**Hand-over after visit: large gel tank for a DNA screening lab**

The lab sorts DNA by size for plant breeders and works in 96-well plates. Its small tanks take five runs to do what it wants from one. It needs a horizontal gel electrophoresis tank with a lid, plus everything for casting the agarose gel. Other labs have asked for the same, so plan on 300 sets a year.

**Capacity**
- At least 320 samples on one gel, each at least 10 µl in a 5 mm gel, with at least 25 mm of run
- Loading by multichannel pipette, tips 9 mm apart
- The gel goes in its carrier onto a 302 nm UV table, in a drawer 320 mm square
- At most 1.8 litres of buffer, with 2 mm over the gel

**Power**
- Their supply gives up to 300 V and 300 mA through two 4 mm sockets, 19 mm apart
- At least 7 V/cm between electrodes at 300 V
- No finger may reach the buffer or live metal with the lid on
- Power goes off before the lid has risen 15 mm
- Polarity can't be reversed by putting the lid on the wrong way round
- An overfilled tank must not spill at the terminals

**Bench and handling**
- Closed tank within 500 x 350 mm
- Complete dry set at most 5 kg
- Benches slope, so allow at least 4 mm of levelling
- The lid comes off with at most 25 N
- People lean on things: 150 N from a palm on the lid, and 100 N straight down on anything that stands up from it
- Lab staff must be able to change a broken electrode without tools

**Environment**
- Agarose is poured at 55 °C
- Runs are on the bench or in a cold room, with buffer between 0 and 40 °C
- Washed in mild detergent and dilute bleach, never autoclaved

## Design

**What the brief fixes**

The well count and the 9 mm pipette set the gel. The gel and the buffer limit set the tank. At 300 V and 300 mA the buffer takes 90 W. It also gives off gas: 0.3 × 60 / 96,485 × 0.75 × 24,000 = 3.4 ml a minute. The worst loads are a palm on the lid and a push on a terminal. Water pressure is minor: ½ × 1000 × 9.81 × 0.052² × 0.258 = 3.4 N on an end wall filled to overflowing.

**Decisions**

1. **Seven rows of 52 wells.** A 4.5 mm pitch lets a 9 mm pipette load every second well. Seven combs give 364 wells. Each well is 3 × 1 mm and 4 mm deep in a 5 mm gel, so it holds 12 µl. A 3 mm pitch would need fewer rows, but with the same 1.5 mm of gel between wells each would hold 1.5 × 1 × 4 = 6 µl, which is too little. Rows stand 35 mm apart and the last is 30 mm from the gel's end. The gel is 245 mm wide and 250 mm long.

2. **A raised platform between two deep wells.** The platform's top is 33 mm above the well floors, and the space under it is dry. With 2 mm over the gel:
   - the wells hold 2 × 64 × 258 × 44 mm = 1.45 litres
   - the layer above the platform adds 0.69
   - tray and gel displace 0.58, and the electrodes 0.05
   - the total is 1.5 litres

   A plain box with the tray on pillars would add 242 × 258 × 33 mm = 2.1 litres and miss the limit. Arches in the side walls open the dry space to the fingers that carry the tank.

3. **Cemented cast acrylic sheet.** It is clear, stands buffer and dilute bleach, and routes to size without moulds, which suits 300 sets. A moulded tank would need a large tool for few parts. Floors, end walls and platform are 8 mm, which gives broad cement joints. Side walls and lid are 6 mm; skirts, box and tray floor are 4 mm. Using 8 mm throughout would add about 1.4 kg and break the 5 kg limit.

4. **Electrodes that lift out.** Each is a coloured bar with two lugs that reach over the end wall and carry a flat blade. A 0.25 mm platinum wire lies in the blade's groove, 10 mm above the well floor. A wire fixed through the tank wall would need a sealed hole in a wetted wall, and a break would mean repairing the tank. Here one finger-tight post holds the bar on a ledge outside the well. The wire spans 238 mm against 232.5 mm of wells, so the outer lanes lie within it. The wires are 357 mm apart: 300 / 35.7 = 8.4 V/cm.

5. **Power comes only through the lid.** Sockets in the tank would stay live with the lid off. A lid switch would add a 300 V part in a wet place. Instead each electrode carries a 4 mm pin, and the lid carries the sockets and leads. The spring crown leaves the socket after about 10 mm of lift, while the skirts still hang 9 mm below the rim. The socket's brass starts 9 mm up a plastic mouth. Weight and contact friction hold the lid, so it needs no latch. Its ends stand on a ridge along each bar's outer edge, 4 mm wide and level with the rim. Carried by the end walls alone, it would tip under a palm centred more than 10 × 193 / 150 = 13 mm outside one.

6. **The posts guide and key the lid.** They rise 8 mm higher than the pins, so they enter first. Their 5.5 mm tips and the 13 mm countersinks gather the lid from 3.5 mm aside. The black post stands 33 mm from its pin and the red one 43 mm. A reversed lid is therefore 10 mm out at both posts and rests on their tips with the contacts apart. If it is pushed 10 mm aside the posts enter, but the pins meet solid lid. The post's hole is in the coloured bar and each ledge is tapped for both positions, so polarity stays right whichever end a bar goes in.

7. **Spills leave at the sides.** The tray's lips lie in notches in the side walls. The notch floors are 52 mm above the well floors, 8 mm above the buffer and 2.5 mm below the lowest part of the end walls. Each wire's solder joint is potted in epoxy in a cap under the bar.

8. **The gel is cast in a close box.** Rubber-sealed gates on the tray would have to be pressed home and cleaned each time. The box's walls stand 0.3 mm from the tray's open ends, and agarose sets in the gap. What passes stays in the box: (250.6 × 258.6 − 250 × 257) × 9 mm = 5 ml. The play must also take up heat: 250 mm of acrylic grows 0.6 mm over 35 K, which uses all of it if the box stays cold.

9. **The lid breathes through ten slots.** Each is 4 × 200 mm. The webs between are 23.5 mm wide. A palm covers three; with their ends taken as free, 50 × 200 / 4 / 141 mm³ = 18 MPa, against about 70 MPa for acrylic. Beside the slots, a 44.5 mm strip on each side spans the 252 mm notch: 75 × 252 / 4 / 267 mm³ = 18 MPa too, without counting the skirt.

**Making**

- Panels, ledges, bars and blades: routed from cast acrylic, with round inside corners where the cutter turns. The bars are cut from 6 mm sheet, to 5 mm at the ridge and 4 mm elsewhere. The tray floor is from a UV-transmitting grade.
- Tray sides: routed, then notched from the top edge.
- Combs, 2,100 a year: injection moulded in polycarbonate. This is enough to justify a tool, and cutting 52 teeth on each would be slow.
- Strain reliefs: moulded TPE.
- Feet, posts, connectors and plug handles: turned acetal. The yoke that sets the plugs 19.05 mm apart is milled acetal.
- Terminal caps: turned acrylic. Sockets: turned brass, nickel plated.
- Bought: 4 mm plugs (also used as the tank's pins), platinum wire, PTFE sleeving, leads, ferrules and M5 washers.

**Assembly**

1. Cement floors, risers, end walls and platform to one side wall. Add the other wall and the ledges, their tops 5 mm below the rim. Test with water.
2. Screw in the four feet.
3. Solder each wire into its pin. Cement blade and cap to the bar, screw in the pin, thread wire and sleeve, and pot the cap mouth up.
4. Lower in the electrodes and screw down the posts.
5. Cement the skirts to the lid and screw in the connectors. Thread, crimp and solder the leads, then fit sockets, handles, yoke and strain reliefs.
6. Press on the lid. Test continuity, polarity and cut-off.
7. Cement box and tray, then seat the tray and combs.

**Check against the brief**

| Target | Verdict |
|---|---|
| 320 samples of 10 µl | Met: 364 of 12 µl |
| 25 mm run | Met: 29.5 mm from the last row |
| 9 mm pipette | Met: every second well |
| UV table, 320 mm drawer | Size met: 250 × 286 mm. UV transmission to be tested |
| 1.8 litres | Met: 1.5 |
| 4 mm sockets, 19 mm apart | Met: 19.05 mm |
| 7 V/cm | Met: 8.4 |
| No finger contact, lid on | Met at the tank: slots 4 mm; gap inside the long skirts 9.5 mm, both too narrow for the 12 mm test finger; at the skirts' open corners the lid stands 1 mm over the bar. At the supply, a 2 mm rim on each handle hides the plug's brass collar, which would stay bare under a plain nose. Missed there while the plugs are part drawn: their brass shows before contact ends. Plugs with sprung insulating sleeves must replace these, and the handles and yoke be fitted to them |
| Power off within 15 mm | Met at about 10 mm in a level lift. Missed if one end is lifted: current stops, but the far pole stays connected. A two-pole relay at the supply, held in by a low-voltage switch at each end of the lid, must cut both poles when either end rises; its release height has to be tested |
| No reversed polarity by the lid | Met: a reversed lid stops 29 mm up, or 21 if pushed aside, and contact ends at about 10. The pair of supply plugs can still be turned round |
| Spill away from terminals | Met: side notches overflow first |
| 500 × 350 mm | Met: 446 × 297 |
| 5 kg | Met: 3.2 litres of sheet × 1.19 = 3.8 kg, about 4 kg with fittings |
| 4 mm levelling | Met: 6 mm |
| Lid force 25 N | About 17 N estimated; to be tested |
| 150 N and 100 N | Palm at the centre: 18 MPa in the lid; over one long edge about 35 MPa, without counting the skirt; both to be tested. A push on one connector lands between the end wall and the bar's ridge, so the lid doesn't tip. A push on a post gives 100 × 11 / 533 = 2.1 MPa at the ledge's joint. The ends hold: to tip the lid, the load's centre must lie 10 × 214.5 / 150 = 14 mm outside the ridge, and the lid reaches only 8.5 mm past it. The ridge then takes up to 160 N, which gives 160 × 21.5 / 853 = 4 MPa over 80 mm of the ledge's joint, to be tested too. The sides hold: to tip the lid, the load's centre must lie 10 × 135 / 150 = 9 mm outside a side wall. Lid and skirt reach 13.5 mm out, so all of it would have to stand on the outer 2 × 4.5 = 9 mm, much narrower than a palm |
| Electrode change without tools | Met: one finger-tight post holds each |
| 55 °C pour | Not shown: a tray at 55 °C in a cold box has no end play left. The 0.3 mm gap must be reworked for the real temperatures of both; fit of the warm tray to be tested |
| Buffer 0 to 40 °C | Missed for long runs at full power: 90 / (1.5 × 4,180) = 0.86 K a minute before losses, so 20 °C becomes 40 °C in about 23 minutes. Longer runs need less power. To ask the lab: must full power last longer? That needs cooling, still to be worked out |
| Detergent and bleach | Acrylic and polycarbonate are suitable; to be tested. Bleach attacks acetal and plated brass, so these must be rinsed at once. This stays open: the lab must give its bleach strength and soak time, and a plastic and plating that stand them be chosen. Alcohol crazes acrylic and must be kept off |

Two hazards remain until they are designed out. The tank's pins are bare once the lid is off, and the supply plugs have no shrouds. The instructions must say to stop the supply first, then lift both ends together.

Open before release, and not in the model that follows yet: cut-off at either end, plugs with sprung sleeves, a casting gap that suits the warm tray, a plastic and plating that stand the lab's bleach, and cooling if the lab needs longer runs at full power.

design.py (build123d, millimetres) builds the pieces and their assembly, and ends with product, the parts list, where each made piece names the folder of its shop programs. Its other words: bodies: what moves as one, the first standing still; joins: how the copies of a body hold; joints: a tree, each at 0 in the pose drawn; after: joints that move first; holds_by: the pair that keeps a setting, or hand, or load; loose: taken away before the rest moves; lifted: off the floor for this move; stops: copies that meet at the end of a range; cables: drawn only; order: each copy with the way it comes from, and how far; show: about six seconds of the product at work; comes_out: pulls right out; bends: pressed aside as the other moves; carries: the load of its use; yearly: how many are made in a year; spec: the ratings, loads, sizes and flows of such a product; turn: leaves its place by turning; fills: oil, gas, sand, potting or vacuum in a vessel, not drawn.

FILE: design.py
"""Horizontal gel electrophoresis cell: tank, electrodes, safety lid with leads, and casting set."""
from math import radians, tan
from build123d import *

THICK, SHEET, THIN = 8, 6, 4  # cast acrylic
CORNER = 3.5  # routed inside corners
EDGE = 0.5  # chamfer on turned pieces
PRESS = 0.08  # interference in acetal, before the seat is knurled
ON_BASE = (Align.CENTER, Align.MIN)

# Tank
TANK_L, TANK_W, TANK_H = 420, 270, 85
BODY_L, DECK_L = 386, 242  # over the end walls; the platform
FLOOR_Z, DECK_Z = 11, 52
WELL_Z, RIM_Z = FLOOR_Z + THICK, TANK_H - SHEET
INNER_W = TANK_W - 2 * SHEET
ARCH_X = DECK_L / 2 - THICK
FLOOR_R, ARCH_R = 8, 3
SEAT_L, SEAT_DEPTH = 252, 8  # takes the tray's lips, and is the tank's lowest overflow
SEAT_R = 2
LEDGE_W, LEDGE_Z = 22, 74
GAP_Y, GAP_Z = 96, LEDGE_Z - 0.5  # the end wall steps down under the electrode's lugs

# Levelling feet
FOOT_X, FOOT_Y = 201, 127
FOOT_D, FOOT_H, FOOT_M, FOOT_PITCH, FOOT_STEM = 22, 10, 8, 1.25, 15

# Electrodes
POLE_X, PIN_Y = BODY_L / 2 + LEDGE_W / 2, 110
POST_YS = [77, 67]  # black, red: the key, by which a reversed lid stands on both posts with neither contact made
POSTS = [(POLE_X, POST_YS[0]), (-POLE_X, -POST_YS[1])]
POST_D, POST_H, POST_PLAY = 8, 30, 1.5
POST_TIP, POST_CONE, POST_SINK = 5.5, 2.5, 13  # the cone and the lid's countersink gather the lid from 3.5 aside
POST_M, POST_PITCH, POST_STUD, POST_HOLE = 5, 0.8, THIN + THICK, 5.5
BAR_W, BAR_TOP = 21, LEDGE_Z + THIN
RIDGE_W = (BAR_W - POST_SINK) / 2  # on the bar's outer edge, level with the rim: it carries the lid's end, clear of the countersink
ARM_W, REBATE = 20, 1.5  # the blade's arms are cemented in rebates under the bar's lugs
BLADE_X, BLADE_W, BLADE_Z, RAIL_H, BLADE_R = 177, 248, 22, 14, 10  # inner face, width, lower edge, rail and its corners
WIRE_D, WIRE_Y, WIRE_Z, WIRE_HOLE, WIRE_BEND, TUBE_D = 0.25, 119, 29, 1.5, 0.8, 1
GROOVE_W, GROOVE_DEPTH, STITCH_Y, STITCH_L = 3, 1.5, 40, 6  # the wire lies slack in a groove, laced through the rail twice
WIRE_HOLES = [WIRE_Y, *[y + side * STITCH_L / 2 for y in (STITCH_Y, -STITCH_Y) for side in (1, -1)], -WIRE_Y]
CAP_HOLE, CAP_H = 16, 24
CAP_D = CAP_HOLE - 0.3  # the cap locates the pin in the ledge
CAP_BORE, CAP_WEB, CAP_WIRE = 12, 10, 5  # potted room, tapped web, and the wire's hole from the axis
WASHER_D, WASHER_BORE, WASHER_T = 10, 5.3, 1  # ISO 7089 M5
PIN_Z = BAR_TOP + WASHER_T  # the pins stand bare above the rim, as in such tanks: the supply is stopped before the lid is lifted

# Contacts: 4 mm plug, 19 long, pairs at 19.05, and a sunk 4 mm socket
CONTACT_D, CONTACT_L, PAIR = 4, 19, 19.05
SHANK_D, COLLAR_AF, COLLAR_H = CONTACT_D - 0.1, 7, 2  # the shank guides the plug in the supply's socket, and ends below the lid's
NECK_D, CROWN_D, NOSE_D, NOSE_L = 3.3, 4.3, 3.2, 2.3  # only the crown touches the lid's socket, so that the lid can rock
SPRING_L, SPRING_BORE, SLIT_W, SLIT_L, CORE_D = 13, 2.4, 0.6, 9.5, 1.4
SPRING_Z = COLLAR_H + CONTACT_L - SPRING_L
STUD_M, STUD_PITCH, STUD_L, TAP_D, STUD_HOLE = 5, 0.8, 18, 4.2, 5.3
CUP_D, CUP_L, PIN_CUP = 1.6, 3, 6  # blind solder cups, in the socket and in the pin
SOCKET_D, SOCKET_L, SOCKET_DEEP, LEAD_IN, TAIL_D = 7, 16, 14.5, 0.7, 3.2
SOCKET_Z = 3  # over the lid's top: the brass lies 9 up its insulated mouth, out of a finger's reach

# Lid
LID_L, LID_W, LID_R = 446, 289, 10  # wide enough for the long skirts to pass outside the tray's lips
VENTS, VENT_PITCH, VENT_L, VENT_W = 10, 27.5, 200, 4
SKIRT_Z, SKIRT_R, LONG_SKIRT, END_SKIRT = 60, 10, 376, 246

# Leads
LEAD_D = 3
HEX_AF, HEX_D, HEX_H, DOME_D, DOME_H, DOME_R = 20, 23.2, 10, 18, 22, 3
SPIGOT_M, SPIGOT_PITCH, MOUTH_D, RECESS_D, RECESS_L = 14, 1, 7.5, 10.5, 3  # the recess clears the pin's collar when the lid tilts
FERRULE_D, FERRULE_L, FERRULE_BORE = 4, 4, LEAD_D - 0.4  # crimped on the jacket at each end of a lead, it takes the pull to a shoulder
LEAD_HOLE, FERRULE_ROOM, FERRULE_SEAT, HANDLE_SEAT = 3.2, TAP_D, 27, 33.5  # that shoulder, in the connector and in the handle
NIPPLE_D, NIPPLE_L, BARB_D, BARB_Z, BARB_TIP = 6.5, 7, 7.1, 2.5, 5.9  # holds the boot
BOOT_D, BOOT_TIP, BOOT_L, BOOT_CUFF, BOOT_RINGS, BOOT_PITCH, RING_R = 10, 6.5, 22, 1.5, 5, 3, 0.7
BOOT_SEAT, BOOT_BORE = NIPPLE_D - 0.4, LEAD_D - 0.4  # both are stretched
HANDLE_D, HANDLE_L = 13, 54  # wide enough for a rim round the pin's collar, with room for a tube spanner
HANDLE_THREAD = STUD_L + 1.5
YOKE_D, YOKE_L, YOKE_WEB = 13.5, 21, 6
YOKE_BORE = 8.5

# Casting set
GEL_W, GEL_L = 245, 250
TRAY_W, TRAY_H = GEL_W + 2 * SHEET, 25
LIP_W = (TANK_W - TRAY_W) / 2 + 8  # fingers get 8 under each lip in the tank, and more in the box
COMBS, COMB_PITCH, COMB_FIRST, NOTCH_W, NOTCH_DEPTH = 7, 35, 10, 2.7, 7
TEETH, TOOTH_PITCH, TOOTH_W, TOOTH_T, TOOTH_L = 52, 4.5, 3, 1, 13  # every second well suits a multichannel pipette at 9
COMB_L, COMB_T, SPINE_H, GRIP_L, GRIP_H, GRIP_R = TRAY_W - 1, 2.5, 12, 162, 14, 5
TAPER_H, SHOULDER_L = 2.5, 9
SEAL_GAP = 0.3  # room for the warm tray; agarose chills and seals here, and the box is tight
BOX_STEP, ENTRY = 1, 1  # the walls stand against a routed step; lead-in of box and tray
BOX_L, BOX_W, BOX_WALL_H, BOX_RIM, BOX_R = GEL_L + 2 * SEAL_GAP, GEL_L + 2 * (SEAL_GAP + THIN), 21, 3, 5  # its inside; the four walls are alike
COMB_X = [COMB_FIRST - GEL_L / 2 + i * COMB_PITCH for i in range(COMBS)]
COMB_Z = TRAY_H - NOTCH_DEPTH  # leaves 1 under the teeth


def make_well_floor():
    """x runs outward from the arch; the outer end is the ledge for two feet."""
    with BuildPart() as floor:
        with BuildSketch() as plan:
            Rectangle(TANK_L / 2 - ARCH_X, TANK_W, align=(Align.MIN, Align.CENTER))
            fillet(plan.vertices().group_by(Axis.X)[-1], FLOOR_R)
        extrude(amount=THICK)
        with Locations((FOOT_X - ARCH_X, FOOT_Y), (FOOT_X - ARCH_X, -FOOT_Y)):
            Hole(FOOT_M / 2)
    return floor.part


def strip(length, height, thickness, radius=0):
    """A plain panel that stands on y = 0, its lower corners rounded if it is a skirt."""
    with BuildPart() as panel:
        with BuildSketch() as face:
            Rectangle(length, height, align=ON_BASE)
            if radius:
                fillet(face.vertices().group_by(Axis.Y)[0], radius)
        extrude(amount=thickness)
    return panel.part


def make_riser():
    return strip(INNER_W, DECK_Z - THICK - WELL_Z, THICK)


def make_platform():
    return strip(DECK_L, INNER_W, THICK)


def make_end_wall():
    with BuildPart() as wall:
        with BuildSketch() as face:
            Rectangle(INNER_W, GAP_Z - WELL_Z, align=ON_BASE)
            Rectangle(2 * GAP_Y, RIM_Z - WELL_Z, align=ON_BASE)
            fillet(face.vertices().group_by(Axis.Y)[1].sort_by(Axis.X)[1:3], CORNER)
        extrude(amount=THICK)
    return wall.part


def make_side_wall():
    with BuildPart() as wall:
        with BuildSketch():
            Rectangle(BODY_L, RIM_Z - WELL_Z, align=ON_BASE)
            RectangleRounded(2 * ARCH_X, 2 * (DECK_Z - THICK - WELL_Z), ARCH_R, mode=Mode.SUBTRACT)
            with Locations((0, RIM_Z - WELL_Z)):
                RectangleRounded(SEAT_L, 2 * SEAT_DEPTH, SEAT_R, mode=Mode.SUBTRACT)
        extrude(amount=SHEET)
    return wall.part


def make_ledge():
    """Takes either electrode, so the colour of bar and lead agree whichever way they are refitted."""
    with BuildPart() as ledge:
        with BuildSketch():
            Rectangle(LEDGE_W, TANK_W)
        extrude(amount=THICK)
        with Locations((0, PIN_Y)):
            Hole(CAP_HOLE / 2)
        with Locations([(0, y) for y in POST_YS]):
            Hole(POST_M / 2)
    return ledge.part


def turned(points):
    """A half section of (radius, z) points, turned about z."""
    with BuildPart() as piece:
        with BuildSketch(Plane.XZ):
            with BuildLine():
                Polyline(*points, close=True)
            make_face()
        revolve(axis=Axis.Z)
    return piece.part


def relief(pitch):
    return 1.6 * max(pitch, 1)


def stud(d, pitch, length):
    """Half section of a thread with its relief and chamfer, from a shoulder at z = 0; a negative length points down."""
    way, root = (1 if length > 0 else -1), d / 2 - 0.7 * pitch
    return [(root, 0), (root, way * relief(pitch)), (d / 2, way * relief(pitch)), (d / 2, length - way * 0.7 * pitch), (root, length)]


def make_foot():
    r = FOOT_D / 2
    return turned([(0, -FOOT_H), (r - EDGE, -FOOT_H), (r, EDGE - FOOT_H), (r, -EDGE), (r - EDGE, 0), *stud(FOOT_M, FOOT_PITCH, FOOT_STEM), (0, FOOT_STEM)])


def make_post():
    r = POST_D / 2
    return turned([(0, POST_H), (POST_TIP / 2, POST_H), (r, POST_H - POST_CONE), (r, 0), *stud(POST_M, POST_PITCH, -POST_STUD), (0, -POST_STUD)])


def electrode_bar(post_y):
    """The coloured head of an electrode; two lugs reach over the end wall, and the wire runs in a channel under one."""
    reach = POLE_X - BLADE_X
    with BuildPart() as bar:
        with BuildSketch() as plan:
            Rectangle(BAR_W, TANK_W)
            with GridLocations(0, BLADE_W - ARM_W, 1, 2):
                Rectangle(reach, ARM_W, align=(Align.MAX, Align.CENTER))
            fillet([v for v in plan.vertices().group_by(Axis.X)[1] if abs(v.Y) < BLADE_W / 2 + 1], CORNER)
        extrude(amount=THIN)
        with Locations((BAR_W / 2, 0)):
            Box(RIDGE_W, TANK_W, RIM_Z - LEDGE_Z, align=(Align.MAX, Align.CENTER, Align.MIN))
        with BuildSketch():
            with Locations((-reach, 0)):
                Rectangle(SHEET, TANK_W, align=(Align.MIN, Align.CENTER))
            with Locations((-(reach + CAP_WIRE) / 2, PIN_Y)):
                SlotCenterToCenter(reach - CAP_WIRE, WIRE_HOLE)
        extrude(amount=REBATE, mode=Mode.SUBTRACT)
        with Locations((0, PIN_Y)):
            Hole(STUD_HOLE / 2)
        with Locations((0, post_y)):
            Hole(POST_HOLE / 2)
    return bar.part


def make_black_bar():
    return electrode_bar(POST_YS[0])


def make_red_bar():
    return electrode_bar(POST_YS[1])


def make_blade():
    """A rail near the well's floor on two arms; it stands on y = 0, and the wire's groove is in the face at z = 0."""
    height = LEDGE_Z + REBATE - BLADE_Z
    with BuildPart() as blade:
        with BuildSketch():
            Rectangle(BLADE_W, height, align=ON_BASE)
            with Locations((0, RAIL_H)):
                RectangleRounded(BLADE_W - 2 * ARM_W, 2 * height, BLADE_R, align=ON_BASE, mode=Mode.SUBTRACT)
        extrude(amount=SHEET)
        with Locations((0, WIRE_Z - BLADE_Z)):
            Box(BLADE_W, GROOVE_W, 2 * GROOVE_DEPTH, mode=Mode.SUBTRACT)
            with Locations([(x, 0) for x in WIRE_HOLES]):
                Hole(WIRE_HOLE / 2)
    return blade.part


# The wire's way: from the pin's solder cup up through the cap, under the lug, down behind the blade, and along its groove
BEHIND, BEFORE = BLADE_X + SHEET + TUBE_D / 2, BLADE_X + GROOVE_DEPTH - WIRE_D / 2
CUP_X, CUP_Z, OVER_Z = POLE_X + (CUP_D - WIRE_D) / 2, PIN_Z - STUD_L, LEDGE_Z + REBATE / 2
TAIL = [(CUP_X, PIN_Y, CUP_Z + PIN_CUP), (CUP_X, PIN_Y, CUP_Z - 2), (POLE_X - CAP_WIRE, PIN_Y, CUP_Z - 2)]
RISE = [(POLE_X - CAP_WIRE, PIN_Y, OVER_Z), (BEHIND, PIN_Y, OVER_Z), (BEHIND, PIN_Y, OVER_Z - 4), (BEHIND, WIRE_Y, WIRE_Z + 8)]
SPAN = [(x, y, WIRE_Z) for i, y in enumerate(WIRE_HOLES) for x in ((BEFORE, BEHIND) if i % 2 else (BEHIND, BEFORE))]
TIE_X, TIE_Y = BEFORE - 1.2 * WIRE_D, -BLADE_W / 2 - 0.5
TIE = [(BEHIND, TIE_Y, WIRE_Z), (TIE_X, TIE_Y, WIRE_Z), (TIE_X, 5 - WIRE_Y, WIRE_Z)]  # the tail is twisted round the span
SLEEVED = [(POLE_X - CAP_WIRE, PIN_Y, CUP_Z), *RISE, (BEHIND, WIRE_Y, WIRE_Z + 1)]


def strand(points, d, bore=0):
    with BuildPart() as piece:
        with BuildLine() as run:
            FilletPolyline(*points, radius=WIRE_BEND)
        with BuildSketch(Plane(run.line @ 0, z_dir=run.line % 0)):
            Circle(d / 2)
            if bore:
                Circle(bore / 2, mode=Mode.SUBTRACT)
        sweep()
    return piece.part


def make_electrode_wire():
    return strand([*TAIL, *RISE, *SPAN, *TIE], WIRE_D)


def make_wire_sleeve():
    return strand(SLEEVED, TUBE_D, WIRE_D + 0.04)


def make_terminal_cap():
    """Cemented under the bar, at z = 0. The pin screws into its web, and the wire's joint lies in the room below."""
    r = CAP_D / 2
    with BuildPart() as cap:
        add(turned([(STUD_M / 2, 0), (r, 0), (r, EDGE - CAP_H), (r - EDGE, -CAP_H), (CAP_BORE / 2, -CAP_H), (CAP_BORE / 2, -CAP_WEB), (STUD_M / 2, -CAP_WEB)]))
        with Locations((-CAP_WIRE, 0)):
            Hole(WIRE_HOLE / 2)
    return cap.part


def make_potting():
    """Epoxy that fills the cap for good: it seals the joint, covers the stud and locks it against turning"""
    with BuildPart() as potting:
        with BuildSketch(Plane.XY.offset(-CAP_H)):
            Circle(CAP_BORE / 2)
        extrude(amount=CAP_H - CAP_WEB)
        for x, d in (0, STUD_M), (-CAP_WIRE, TUBE_D):
            with Locations((x, 0, CUP_Z - LEDGE_Z)):
                Cylinder(d / 2, CAP_H, align=(Align.CENTER, Align.CENTER, Align.MIN), mode=Mode.SUBTRACT)
        with Locations((-POLE_X, -PIN_Y, -LEDGE_Z)):
            add(strand([*TAIL, RISE[0]], WIRE_D), mode=Mode.SUBTRACT)
    return potting.part


def make_contact_pin():
    """Body of a bought 4 mm plug, in the tank and on the leads; the collar's underside is at z = 0."""
    core, peg, top = CORE_D / 2, SPRING_Z + SPRING_L - SLIT_L, COLLAR_H + CONTACT_L
    with BuildPart() as pin:
        add(turned([(0, top), (core, top), (core, peg), (SPRING_BORE / 2, peg), (SPRING_BORE / 2, SPRING_Z), (NECK_D / 2, SPRING_Z),
                    (SHANK_D / 2, SPRING_Z - EDGE), (SHANK_D / 2, 0), (STUD_M / 2, 0), (STUD_M / 2, -STUD_L),
                    (CUP_D / 2, -STUD_L), (CUP_D / 2, PIN_CUP - STUD_L), (0, PIN_CUP + 0.5 - STUD_L)]))
        with BuildSketch():
            RegularPolygon(COLLAR_AF / 2, 6, major_radius=False)
        extrude(amount=COLLAR_H)
    return pin.part


def make_contact_spring():
    """The plug's four crowned leaves."""
    crown, bore = SPRING_L - NOSE_L, SPRING_BORE / 2
    with BuildPart() as spring:
        add(turned([(bore, 0), (bore, SPRING_L), (NOSE_D / 2, SPRING_L), (CROWN_D / 2, crown + 0.5), (CROWN_D / 2, crown - 0.5), (NECK_D / 2, crown - 3), (NECK_D / 2, 0)]))
        with Locations((0, 0, SPRING_L - SLIT_L / 2)), PolarLocations(0, 2, angular_range=180):
            Box(2 * CROWN_D, SLIT_W, SLIT_L, mode=Mode.SUBTRACT)
    return spring.part


def ring(d, bore, length):
    with BuildPart() as piece:
        with BuildSketch():
            Circle(d / 2)
            Circle(bore / 2, mode=Mode.SUBTRACT)
        extrude(amount=length)
    return piece.part


def make_washer():
    return ring(WASHER_D, WASHER_BORE, WASHER_T)


def make_ferrule():
    return ring(FERRULE_D, FERRULE_BORE, FERRULE_L)


def make_lid():
    with BuildPart() as lid:
        with BuildSketch():
            RectangleRounded(LID_L, LID_W, LID_R)
            with GridLocations(VENT_PITCH, 0, VENTS, 1):
                SlotOverall(VENT_L, VENT_W, rotation=90, mode=Mode.SUBTRACT)
        extrude(amount=SHEET)
        with Locations((POLE_X, PIN_Y), (-POLE_X, -PIN_Y)):
            Hole(SPIGOT_M / 2)
        with Locations([Pos(x, y) * Rot(180, 0, 0) for x, y in POSTS]):
            CounterSinkHole((POST_D + POST_PLAY) / 2, POST_SINK / 2, counter_sink_angle=90)
    return lid.part


def make_long_skirt():
    return strip(LONG_SKIRT, TANK_H - SKIRT_Z, THIN, SKIRT_R)


def make_end_skirt():
    return strip(END_SKIRT, RIM_Z - SKIRT_Z, THIN, SKIRT_R)


def nipple(z):
    """Half section of the barbed nipple on a shoulder at z, ending at the lead's hole."""
    return [(NIPPLE_D / 2, z), (NIPPLE_D / 2, z + BARB_Z), (BARB_D / 2, z + BARB_Z), (BARB_D / 2, z + BARB_Z + 0.3), (BARB_TIP / 2, z + NIPPLE_L), (LEAD_HOLE / 2, z + NIPPLE_L)]


def make_connector():
    """Screws into the lid, whose top is z = 0, and hides the socket."""
    r, seat = DOME_D / 2, SOCKET_Z + SOCKET_L
    with BuildPart() as body:
        add(turned([*stud(SPIGOT_M, SPIGOT_PITCH, -SHEET)[::-1], (HEX_D / 2, 0), (HEX_D / 2, HEX_H - 1), (HEX_AF / 2, HEX_H), (r, HEX_H),
                    (r, DOME_H), *nipple(DOME_H), (LEAD_HOLE / 2, FERRULE_SEAT), (FERRULE_ROOM / 2, FERRULE_SEAT), (FERRULE_ROOM / 2, seat), (SOCKET_D / 2, seat),
                    (SOCKET_D / 2, SOCKET_Z), (MOUTH_D / 2, SOCKET_Z - EDGE), (MOUTH_D / 2, RECESS_L - SHEET),
                    (RECESS_D / 2, RECESS_L - SHEET), (RECESS_D / 2, -SHEET)]))
        fillet(body.edges().filter_by_position(Axis.Z, DOME_H, DOME_H).sort_by(SortBy.LENGTH)[-1], DOME_R)
        with BuildSketch(Plane.XY.offset(-SHEET)):
            RegularPolygon(HEX_AF / 2, 6, major_radius=False)
        extrude(amount=SHEET + DOME_H + NIPPLE_L, mode=Mode.INTERSECT)
    return body.part


def make_socket():
    """4 mm socket, knurled and pressed into the connector, with a solder cup in its tail."""
    r, bore, top = (SOCKET_D + PRESS) / 2, CONTACT_D / 2, SOCKET_L + CUP_L
    return turned([(bore + LEAD_IN, 0), (r, 0), (r, SOCKET_L - EDGE), (r - EDGE, SOCKET_L), (TAIL_D / 2, SOCKET_L), (TAIL_D / 2, top), (CUP_D / 2, top),
                   (CUP_D / 2, SOCKET_L), (0, SOCKET_L - 0.5), (0, SOCKET_DEEP), (bore, SOCKET_DEEP), (bore, LEAD_IN)])


def make_boot():
    """Ribbed strain relief, stretched over a barb; it grips the lead."""
    slope = (BOOT_D - BOOT_TIP) / 2 / (BOOT_L - BOOT_CUFF)
    from_tip = [(i + 0.8) * BOOT_PITCH for i in range(BOOT_RINGS)]
    with BuildPart() as boot:
        with BuildSketch(Plane.XZ):
            Polygon((BOOT_SEAT / 2, 0), (BOOT_D / 2, 0), (BOOT_D / 2, BOOT_CUFF), (BOOT_TIP / 2, BOOT_L), (BOOT_BORE / 2, BOOT_L),
                    (BOOT_BORE / 2, NIPPLE_L), (BOOT_SEAT / 2, NIPPLE_L), align=None)
            with Locations([(BOOT_TIP / 2 + slope * down + 0.2, BOOT_L - down) for down in from_tip]):
                Circle(RING_R, mode=Mode.SUBTRACT)
        revolve(axis=Axis.Z)
    return boot.part


def make_handle():
    """The plug's insulator; the pin screws into its nose at z = 0, where a rim hides the collar, and the yoke sits on a knurled seat against a shoulder."""
    r, seat, shoulder = HANDLE_D / 2, (YOKE_BORE + PRESS) / 2, HANDLE_L - YOKE_L
    return turned([(STUD_M / 2, 0), (RECESS_D / 2, 0), (RECESS_D / 2, -COLLAR_H), (r - EDGE, -COLLAR_H), (r, EDGE - COLLAR_H), (r, shoulder), (seat, shoulder), (seat, HANDLE_L - EDGE), (seat - 0.2, HANDLE_L), *nipple(HANDLE_L),
                   (LEAD_HOLE / 2, HANDLE_SEAT), (FERRULE_ROOM / 2, HANDLE_SEAT), (FERRULE_ROOM / 2, HANDLE_THREAD), (STUD_M / 2, HANDLE_THREAD)])


def make_yoke():
    with BuildPart() as yoke:
        with BuildSketch() as plan:
            Rectangle(PAIR, YOKE_WEB)
            with GridLocations(PAIR, 0, 2, 1):
                Circle(YOKE_D / 2)
            fillet([v for v in plan.vertices() if abs(v.Y) > 1], CORNER)
        extrude(amount=YOKE_L)
        with GridLocations(PAIR, 0, 2, 1):
            Hole(YOKE_BORE / 2)
    return yoke.part


def make_box_base():
    """Its raised floor sets the box's inside, whatever the walls' thickness."""
    with BuildPart() as base:
        with BuildSketch():
            RectangleRounded(BOX_L + 2 * (THIN + BOX_RIM), BOX_W + 2 * (THIN + BOX_RIM), BOX_R)
        extrude(amount=THIN - BOX_STEP)
        with BuildSketch():
            Rectangle(BOX_L, BOX_W)
        extrude(amount=THIN)
    return base.part


def make_box_wall():
    with BuildPart() as wall:
        add(strip(BOX_W, BOX_WALL_H, THIN))
        chamfer(wall.edges().filter_by(Axis.X).group_by(Axis.Y)[-1].sort_by(Axis.Z)[0], ENTRY)
    return wall.part


def make_tray_floor():
    with BuildPart() as floor:
        add(strip(GEL_L, TRAY_W, THIN))
        chamfer(floor.edges().filter_by(Axis.X).group_by(Axis.Z)[0], ENTRY)
    return floor.part


def make_tray_side():
    with BuildPart() as side:
        with BuildSketch():
            Rectangle(GEL_L, TRAY_H - THIN, align=ON_BASE)
            with Locations([(x, TRAY_H - THIN - NOTCH_DEPTH) for x in COMB_X]):
                Rectangle(NOTCH_W, NOTCH_DEPTH, align=ON_BASE, mode=Mode.SUBTRACT)
        extrude(amount=SHEET)
    return side.part


def make_tray_lip():
    return strip(GEL_L, LIP_W, THIN)


def make_comb():
    """It stands square on its shoulders at y = 0; between them the spine tapers to the teeth that hang below."""
    with BuildPart() as comb:
        with BuildSketch() as face:
            Rectangle(COMB_L, SPINE_H, align=ON_BASE)
            Rectangle(GRIP_L, SPINE_H + GRIP_H, align=ON_BASE)
            fillet(face.vertices().group_by(Axis.Y)[-1], GRIP_R)
        extrude(amount=COMB_T / 2, both=True)
        with BuildSketch(Plane.YZ):
            Polygon((0, TOOTH_T / 2), (TAPER_H, COMB_T / 2), (0, COMB_T / 2), align=None)
            mirror(about=Plane.XZ)
        extrude(amount=COMB_L / 2 - SHOULDER_L, both=True, mode=Mode.SUBTRACT)
        with BuildSketch():
            with GridLocations(TOOTH_PITCH, 0, TEETH, 1):
                Rectangle(TOOTH_W, TOOTH_L, align=(Align.CENTER, Align.MAX))
        extrude(amount=TOOTH_T / 2, both=True)
    return comb.part


# Places
ENDS = [Rot(0, 0, 0), Rot(0, 0, 180)]  # the black end, the red end
ALONG = Rot(90, 0, 0)  # stands a panel up along x, its thickness toward -y
ACROSS = Location(Plane.YZ)  # stands a panel up along y, its thickness toward +x
FEET = [(x, y) for x in (-FOOT_X, FOOT_X) for y in (-FOOT_Y, FOOT_Y)]
POLES = [end * Pos(POLE_X, PIN_Y) for end in ENDS]
BOX_AT, BOX_TURN = (410, -52, 0), 38
BOX = Pos(BOX_AT) * Rot(0, 0, BOX_TURN)
TRAY = BOX * Pos(0, 0, THIN)
YOKE = Pos(-168, -209, YOKE_D / 2) * Rot(0, 0, 60) * Rot(-90, 0, 0)  # its origin is between the plugs' noses
PLUGS = [YOKE * Pos(x, 0, 0) for x in (PAIR / 2, -PAIR / 2)]
PINS = [pole * Pos(0, 0, PIN_Z) for pole in POLES] + [plug * Rot(180, 0, 0) for plug in PLUGS]
FERRULES = [pole * Pos(0, 0, TANK_H + FERRULE_SEAT - FERRULE_L) for pole in POLES] + [plug * Pos(0, 0, HANDLE_SEAT - FERRULE_L) for plug in PLUGS]

if __name__ == "__main__":
    floor, riser, end_wall, side_wall, ledge, foot = make_well_floor(), make_riser(), make_end_wall(), make_side_wall(), make_ledge(), make_foot()
    blade, wire, sleeve, cap, potting, post = make_blade(), make_electrode_wire(), make_wire_sleeve(), make_terminal_cap(), make_potting(), make_post()
    pin, spring, washer, socket, ferrule = make_contact_pin(), make_contact_spring(), make_washer(), make_socket(), make_ferrule()
    long_skirt, end_skirt, red_boot, black_boot = make_long_skirt(), make_end_skirt(), make_boot(), make_boot()
    box_wall, tray_side, tray_lip, comb = make_box_wall(), make_tray_side(), make_tray_lip(), make_comb()
    assembly = Compound(children=[
        Pos(0, -INNER_W / 2, DECK_Z - THICK) * make_platform(),  # Platform-1
        *[end * Pos(ARCH_X, 0, FLOOR_Z) * floor for end in ENDS],  # Well floor
        *[end * Pos(ARCH_X, 0, WELL_Z) * ACROSS * riser for end in ENDS],  # Riser
        *[end * Pos(BODY_L / 2 - THICK, 0, WELL_Z) * ACROSS * end_wall for end in ENDS],  # End wall
        *[end * Pos(0, -INNER_W / 2, WELL_Z) * ALONG * side_wall for end in ENDS],  # Side wall
        *[end * Pos(POLE_X, 0, LEDGE_Z - THICK) * ledge for end in ENDS],  # Ledge
        *[Pos(x, y, FOOT_H) * foot for x, y in FEET],  # Foot
        ENDS[0] * Pos(POLE_X, 0, LEDGE_Z) * make_black_bar(),  # Black bar-1
        ENDS[1] * Pos(POLE_X, 0, LEDGE_Z) * make_red_bar(),  # Red bar-1
        *[end * Pos(BLADE_X, 0, BLADE_Z) * ACROSS * blade for end in ENDS],  # Blade
        *[end * wire for end in ENDS],  # Electrode wire
        *[end * sleeve for end in ENDS],  # Wire sleeve
        *[place * pin for place in PINS],  # Contact pin
        *[place * Pos(0, 0, SPRING_Z) * spring for place in PINS],  # Contact spring
        *[pole * Pos(0, 0, BAR_TOP) * washer for pole in POLES],  # Washer
        *[pole * Pos(0, 0, LEDGE_Z) * cap for pole in POLES],  # Terminal cap
        *[pole * Pos(0, 0, LEDGE_Z) * potting for pole in POLES],  # Potting
        *[Pos(x, y, BAR_TOP) * post for x, y in POSTS],  # Post
        Pos(0, 0, RIM_Z) * make_lid(),  # Lid-1
        *[end * Pos(0, -LID_W / 2, SKIRT_Z) * ALONG * long_skirt for end in ENDS],  # Long skirt
        *[end * Pos(LID_L / 2 - THIN, 0, SKIRT_Z) * ACROSS * end_skirt for end in ENDS],  # End skirt
        POLES[0] * Pos(0, 0, TANK_H) * make_connector(),  # Black connector-1
        POLES[1] * Pos(0, 0, TANK_H) * make_connector(),  # Red connector-1
        *[pole * Pos(0, 0, TANK_H + SOCKET_Z) * socket for pole in POLES],  # Socket
        *[place * ferrule for place in FERRULES],  # Ferrule
        POLES[0] * Pos(0, 0, TANK_H + DOME_H) * black_boot,  # Black boot-1
        POLES[1] * Pos(0, 0, TANK_H + DOME_H) * red_boot,  # Red boot-1
        PLUGS[0] * Pos(0, 0, HANDLE_L) * black_boot,  # Black boot-2
        PLUGS[1] * Pos(0, 0, HANDLE_L) * red_boot,  # Red boot-2
        PLUGS[0] * make_handle(),  # Black handle-1
        PLUGS[1] * make_handle(),  # Red handle-1
        YOKE * Pos(0, 0, HANDLE_L - YOKE_L) * make_yoke(),  # Yoke-1
        BOX * make_box_base(),  # Box base-1
        *[TRAY * end * Pos(BOX_L / 2, 0, -BOX_STEP) * ACROSS * box_wall for end in ENDS],  # Box wall
        *[TRAY * end * Pos(0, -BOX_W / 2, -BOX_STEP) * ALONG * box_wall for end in ENDS],  # Box wall
        TRAY * Pos(0, -TRAY_W / 2) * make_tray_floor(),  # Tray floor-1
        *[TRAY * Pos(0, y, THIN) * ALONG * tray_side for y in (-GEL_W / 2, TRAY_W / 2)],  # Tray side
        *[TRAY * end * Pos(0, TRAY_W / 2, TRAY_H - THIN) * tray_lip for end in ENDS],  # Tray lip
        *[TRAY * Pos(x, 0, COMB_Z) * ACROSS * comb for x in COMB_X],  # Comb
    ])


def copies(name, count=2):
    return [f"{name}-{i + 1}" for i in range(count)]


def made(name, material, finish, folder=None, **more):
    return {name: {"folder": folder or name.lower().replace(" ", "_"), "material": material, "finish": finish, **more}}


def thread(male, d, pitch, start, end, places=((0, 0),)):
    return [{"male": male, "d": d, "pitch": pitch, "from": [x, y, start], "to": [x, y, end]} for x, y in places]


def point(place, x=0, y=0, z=0):
    return [round(v, 2) for v in (place * Pos(x, y, z)).position]


def way(place, x, y, z):
    return [round(v, 4) for v in (place * Pos(x, y, z)).position - place.position]


def put(names, direction, travel):
    return {"put": names if isinstance(names, list) else [names], "from": direction, "travel": travel}


UP, DOWN, ACETAL = [0, 0, 1], [0, 0, -1], "acetal (POM)"
WHITE, BLACK, RED = "#e6e6e6 plastic", "#1c1c1e plastic", "#c0202a plastic"
COLOURS, PLUG = ["Black", "Red"], "4 mm banana plug, uninsulated, M5 shank with solder cup, 16 A"
PANELS = ["Platform", "Riser", "End wall", "Side wall", "Blade", "Long skirt", "End skirt", "Box base", "Box wall", "Tray floor", "Tray side", "Tray lip"]
pieces = {
    **made("Well floor", "acrylic", "clear", threads=thread(False, FOOT_M, FOOT_PITCH, 0, THICK, [(FOOT_X - ARCH_X, y) for y in (-FOOT_Y, FOOT_Y)])),
    **made("Ledge", "acrylic", "clear", threads=thread(False, POST_M, POST_PITCH, 0, THICK, [(0, y) for y in POST_YS])),
    **made("Lid", "acrylic", "clear", threads=thread(False, SPIGOT_M, SPIGOT_PITCH, 0, SHEET, [(POLE_X, PIN_Y), (-POLE_X, -PIN_Y)])),
    **made("Foot", ACETAL, WHITE, threads=thread(True, FOOT_M, FOOT_PITCH, 0, FOOT_STEM)),
    **made("Post", ACETAL, WHITE, threads=thread(True, POST_M, POST_PITCH, 0, -POST_STUD)),
    **made("Terminal cap", "acrylic", BLACK, threads=thread(False, STUD_M, STUD_PITCH, 0, -CAP_WEB)),
    **made("Potting", "cast epoxy", BLACK),
    **made("Socket", "brass C360", "nickel"),
    **made("Yoke", ACETAL, BLACK),
    **made("Comb", "PC", "#d2d2d2 plastic"),
    "Electrode wire": {"bought": "platinum wire 0.25 mm, 99.99%", "material": "platinum", "finish": "stainless steel", "flexible": True},
    "Wire sleeve": {"bought": "PTFE sleeving 1 x 0.3 mm", "material": "PTFE", "finish": WHITE, "grams": 0.1, "flexible": True},
    "Contact pin": {"bought": PLUG, "material": "brass", "finish": "nickel", "threads": thread(True, STUD_M, STUD_PITCH, 0, -STUD_L)},
    "Contact spring": {"bought": PLUG, "material": "phosphor bronze", "finish": "nickel", "flexible": True},
    "Ferrule": {"bought": "crimp stop ferrule 4 x 4 for 3 mm cable", "material": "brass", "finish": "brass"},
    "Washer": {"bought": "ISO7089 M5", "material": "brass", "finish": "nickel"},
}
for name in PANELS:  # the tray's floor is routed from UV-transmitting sheet
    pieces |= made(name, "acrylic", "clear")
for colour, finish in zip(COLOURS, (BLACK, RED)):
    pieces |= made(f"{colour} bar", "acrylic", finish) | made(f"{colour} boot", "TPE", finish, "boot")
    pieces |= made(f"{colour} connector", ACETAL, finish, "connector", threads=thread(True, SPIGOT_M, SPIGOT_PITCH, 0, -SHEET))
    pieces |= made(f"{colour} handle", ACETAL, finish, "handle", threads=thread(False, STUD_M, STUD_PITCH, 0, HANDLE_THREAD))

joins = [[a, b, "glue"] for a, b in [  # acrylic cement, which fuses the sheets
    *[(f"{panel}-{i}", wall) for panel in ("Well floor", "Riser", "End wall", "Ledge") for i in (1, 2) for wall in copies("Side wall")],
    *[(f"{a}-{i}", f"{b}-{i}") for a, b in (("Riser", "Well floor"), ("End wall", "Well floor"), ("Ledge", "End wall")) for i in (1, 2)],
    *[("Platform-1", copy) for copy in copies("Riser") + copies("Side wall")],
    *[("Lid-1", copy) for copy in copies("Long skirt") + copies("End skirt")],
    *[("Box base-1", copy) for copy in copies("Box wall", 4)],
    *[(f"Box wall-{i}", f"Box wall-{j}") for i in (1, 2) for j in (3, 4)],
    *[("Tray floor-1", copy) for copy in copies("Tray side")],
    ("Tray lip-1", "Tray side-2"), ("Tray lip-2", "Tray side-1"),
    *[(f"{piece}-{i}", f"{colour} bar-1") for piece in ("Blade", "Terminal cap") for i, colour in enumerate(COLOURS, 1)]]]
for i, colour in enumerate(COLOURS, 1):  # sockets and yoke are pressed on knurls, but the boots are stretched over barbs
    joins += [[f"Socket-{i}", f"{colour} connector-1", "press"], [f"{colour} boot-1", f"{colour} connector-1", "press"],
              [f"{colour} boot-2", f"{colour} handle-1", "press"], ["Yoke-1", f"{colour} handle-1", "press"],
              [f"Electrode wire-{i}", f"Blade-{i}", "tie"], [f"Electrode wire-{i}", f"Contact pin-{i}", "solder"],
              [f"Potting-{i}", f"Terminal cap-{i}", "glue"], [f"Potting-{i}", f"Contact pin-{i}", "glue"]]


def contact(i):
    return put([f"Contact pin-{i}", f"Contact spring-{i}"], way(PINS[i - 1], 0, 0, 1), 25)


def electrode(i, colour):
    """The wire is soldered in the pin's cup before either meets any plastic; the cap is potted mouth up."""
    return {"group": f"{colour} electrode", "steps": [
        {"put": [f"{colour} bar-1"]}, put([f"Blade-{i}", f"Terminal cap-{i}"], DOWN, 15), put(f"Washer-{i}", UP, 10), contact(i),
        {"put": [f"Electrode wire-{i}"], "in_place": "threaded"}, {"put": [f"Wire sleeve-{i}"], "in_place": "threaded"},
        {"put": [f"Potting-{i}"], "in_place": "poured"}]}


def plug(i, colour):
    return {"group": f"{colour} plug", "steps": [{"put": [f"{colour} handle-1"]}, put(f"Ferrule-{i}", way(YOKE, 0, 0, -1), 40), contact(i)]}


def lead(i, colour, route):
    """From the socket's solder cup, out through both boots, to the cup in the plug's pin."""
    pole, end = POLES[i - 1], PLUGS[i - 1]
    return {"d": LEAD_D, "finish": f"{colour.lower()} rubber", "through": [
        ["lid", point(pole, z=TANK_H + SOCKET_Z + SOCKET_L + CUP_L), UP], ["lid", point(pole, z=TANK_H + DOME_H + BOOT_L), UP], *route,
        ["frame", point(end, z=HANDLE_L + BOOT_L), way(end, 0, 0, -1)], ["frame", point(end, z=STUD_L), way(end, 0, 0, -1)]]}


def act(name, joint, grip, at, hold, by, curve):
    return {"act": name, "joint": joint, "from": curve[0][0], "to": curve[-1][0], "grip": grip, "at": at, "hold": hold, "by": by, "curve": curve, "source": "worked"}


LIP_GRIP, COMB_GRIP = point(TRAY, 0, TRAY_W / 2 + LIP_W, TRAY_H - THIN / 2), point(TRAY, COMB_X[0], 0, COMB_Z + SPINE_H + GRIP_H / 2)
LID_GRIP, CONTACTS = [LID_L / 2, POST_YS[0], RIM_Z], [[f"Contact spring-{i}", f"Socket-{i}"] for i in (1, 2)]
LID = ["Lid-1", *copies("Long skirt"), *copies("End skirt"), *copies("Socket"), *copies("Ferrule"), *[f"{c} {p}-1" for c in COLOURS for p in ("connector", "boot")]]
LIFT, COMB_LIFT, CARRY, SWING = 100, 140, 110, 180 - BOX_TURN  # the tray is carried to the tank with its wells toward black
SWING_AT = [BOX_AT[0] / 2 + BOX_AT[1] / 2 / tan(radians(SWING / 2)), BOX_AT[1] / 2 - BOX_AT[0] / 2 / tan(radians(SWING / 2)), THIN]
FOOT_IN = -360 * (FLOOR_Z - FOOT_H) / FOOT_PITCH
COMBS_OUT = {f"comb {i}": COMB_LIFT for i in range(1, COMBS + 1)}

product = {
    "name": "Horizontal gel electrophoresis cell",
    "yearly": 300,
    "pieces": pieces,
    "bodies": {"frame": ["Platform-1"], "lid": LID, "tray": ["Tray floor-1", *copies("Tray side"), *copies("Tray lip")],
               **{f"foot {i}": [f"Foot-{i}"] for i in range(1, 5)}, **{f"comb {i}": [f"Comb-{i}"] for i in range(1, COMBS + 1)}},
    "joins": joins,
    "joints": [
        # A hand holds the lifted lid; seated, its weight and the contacts' friction do. The tray may lie in the box or in the tank
        {"name": "lid", "type": "slide", "on": "frame", "moves": "lid", "at": [0, 0, RIM_Z], "axis": UP, "range": [0, LIFT], "comes_out": True,
         "after": {"tray.turn": 0, "tray.slide": 0}, "holds_by": "hand"},
        {"name": "tray", "type": "turn-slide", "on": "frame", "moves": "tray", "at": SWING_AT, "axis": UP, "loose": True,
         "range": {"slide": [0, CARRY], "turn": [0, SWING]}, "after": {"lid": LIFT, "tray.slide": CARRY, **COMBS_OUT}},
        *[{"name": f"comb {i}", "type": "slide", "on": "frame", "moves": f"comb {i}", "at": point(TRAY, x, 0, COMB_Z), "axis": UP, "range": [0, COMB_LIFT], "loose": True}
          for i, x in enumerate(COMB_X, 1)],
        *[{"name": f"foot {i}", "type": "screw", "on": "frame", "moves": f"foot {i}", "at": [x, y, FLOOR_Z], "axis": DOWN, "pitch": FOOT_PITCH,
           "range": [FOOT_IN, 12 * 360], "comes_out": True, "lifted": True} for i, (x, y) in enumerate(FEET, 1)]],
    "stops": [{"joint": "lid", "at": 0, "between": ["Lid-1", "Side wall-1"]},
              *[{"joint": f"foot {i}", "at": FOOT_IN, "between": [f"Foot-{i}", f"Well floor-{1 if x > 0 else 2}"]} for i, (x, y) in enumerate(FEET, 1)]],
    "bends": CONTACTS,
    "cables": [
        lead(1, "Black", [["lid", [110, 110, 186], [-1, 0, 0]], ["lid", [-130, 110, 158], [-1, 0, -0.2]], ["frame", [-300, 105, 40], [-0.5, -0.2, -0.8]],
                          ["frame", [-370, -30, LEAD_D / 2], [0, -1, 0]]]),
        lead(2, "Red", [["lid", [-280, -92, 181], [-1, 0.2, 0]], ["frame", [-420, -40, 70], [-0.2, 0, -1]], ["frame", [-350, -105, LEAD_D / 2], [0.85, -0.5, 0]]])],
    "order": [  # each lead is threaded through boots, connector and handle, then crimped and soldered, and drawn back with its socket and pin
        {"put": ["Side wall-2"]}, put(copies("Well floor"), DOWN, 10), put(copies("Riser") + copies("End wall"), [0, -1, 0], 270),
        put("Platform-1", UP, 40), put("Side wall-1", [0, -1, 0], 10), put("Ledge-1", [1, 0, 0], 10), put("Ledge-2", [-1, 0, 0], 10),
        put(copies("Foot", 4), DOWN, 20),
        electrode(1, "Black"), put("@Black electrode", UP, 70), electrode(2, "Red"), put("@Red electrode", UP, 70),
        put(copies("Post"), UP, 15),
        {"group": "lid", "steps": [
            {"put": ["Lid-1"]}, put("Long skirt-1", [0, -1, 0], 10), put("Long skirt-2", [0, 1, 0], 10), put(copies("End skirt"), DOWN, 10),
            put(["Black connector-1", "Red connector-1"], UP, 10), put(copies("Ferrule"), DOWN, 40), put(copies("Socket"), DOWN, 35),
            put(["Black boot-1", "Red boot-1"], UP, 10)]},
        put("@lid", UP, 50),
        {"group": "plugs", "steps": [
            {"put": ["Yoke-1"]}, plug(3, "Black"), put("@Black plug", way(YOKE, 0, 0, -1), 30), plug(4, "Red"), put("@Red plug", way(YOKE, 0, 0, -1), 30),
            put(["Black boot-2", "Red boot-2"], way(YOKE, 0, 0, 1), 10)]},
        put("@plugs", UP, 20),
        {"group": "box", "steps": [{"put": ["Box base-1"]}, put(["Box wall-1", "Box wall-2"], UP, 10), put(["Box wall-3", "Box wall-4"], UP, 30)]},
        put("@box", way(BOX, 1, 0, 0), 30),
        {"group": "tray", "steps": [{"put": ["Tray floor-1"]}, put(copies("Tray side"), UP, 10), put(copies("Tray lip"), UP, 10)]},
        put("@tray", UP, 30), put(copies("Comb", COMBS), UP, 30)],
    "show": [{"move": {"lid": LIFT, **COMBS_OUT}, "seconds": 1.5}, {"move": {"tray.slide": CARRY}, "seconds": 1}, {"move": {"tray.turn": SWING}, "seconds": 1.5},
             {"move": {"tray.slide": DECK_Z - THIN}, "seconds": 1}, {"move": {"lid": 0}, "seconds": 1.5}],
    "carries": [{"on": ["Platform-1"], "newtons": 10}],
    "fills": [{"in": "Platform-1", "of": "water", "litres": 1.6}],  # TAE or TBE buffer
    "spec": {
        "volts": 300, "watts": 90, "grams": 4000, "range_c": [0, 55], "meets": ["water", "bleach"],
        "wetted": ["Platform-1", "Well floor-1", "Riser-1", "End wall-1", "Side wall-1", "Blade-1", "Electrode wire-1", "Wire sleeve-1", "Tray floor-1", "Comb-1"],
        "loads": [{"on": "Red connector-1", "newtons": 100, "way": DOWN}, {"on": "Post-1", "newtons": 100, "way": DOWN},
                  {"on": "Lid-1", "newtons": 150, "way": DOWN, "at": [0, 0, TANK_H]}],
        "mates": [["Contact pin-3", "4 mm plug"], ["Socket-1", "4 mm socket"]],  # the first 9 of the socket's depth are the connector's plastic
        "acts": [  # a contact's four leaves press with 2.3 N each, and drag with 3.5 N in all; lid and tray are taken in two hands, summed here
            act("level the tank", "foot 1", "Foot-1", [-FOOT_X, -FOOT_Y, FOOT_H / 2], "Side wall-1", [["Foot-1", "Well floor-2"], "bench friction"],
                [[0, 25], [4 * 360, 25]]),
            act("seat the tray in the box", "tray.slide", "Tray lip-1", LIP_GRIP, "Box base-1", [], [[30, -4], [0, -4]]),
            act("fit a comb", "comb 1", "Comb-1", COMB_GRIP, "Tray floor-1", [], [[25, -0.2], [0, -0.2]]),
            act("pull a comb from the gel", "comb 1", "Comb-1", COMB_GRIP, "Tray floor-1", ["suction"], [[0, 0.2], [0.5, 4], [5, 1], [6, 0.2], [25, 0.2]]),
            act("lift the tray and gel out of the box", "tray.slide", "Tray lip-1", LIP_GRIP, "Box base-1", ["suction", "weight of the gel"],
                [[0, 7], [0.3, 14], [2, 7], [CARRY, 7]]),
            act("lower the tray and gel into the tank", "tray.slide", "Tray lip-1", LIP_GRIP, "Side wall-1", ["weight of the gel"], [[CARRY, -7], [DECK_Z - THIN, -7]]),
            act("press the lid on", "lid", "Lid-1", [POLE_X, 0, TANK_H], "Side wall-1", CONTACTS, [[40, -10], [10, -10], [9.5, 5], [9, -3], [0, -3]]),
            {"act": "plug into the supply", "mate": "4 mm socket", "from": 0, "to": CONTACT_L, "grip": "Yoke-1", "at": point(YOKE, z=HANDLE_L - YOKE_L / 2),
             "by": copies("Contact spring", 4)[2:], "curve": [[0, 0], [2, 15], [3, 7], [CONTACT_L, 7]], "source": "worked"},
            act("pull the lid off, both ends together", "lid", "Lid-1", LID_GRIP, "Post-1", CONTACTS, [[0, 10], [0.2, 17], [9, 17], [10, 10], [40, 10]]),
            act("lift the tray and gel out of the tank", "tray.slide", "Tray lip-1", LIP_GRIP, "Side wall-1", ["suction", "weight of the gel"],
                [[DECK_Z - THIN, 4], [DECK_Z - THIN + 0.3, 12], [DECK_Z - THIN + 2, 4], [DECK_Z + 12, 7], [CARRY, 7]])]},
}
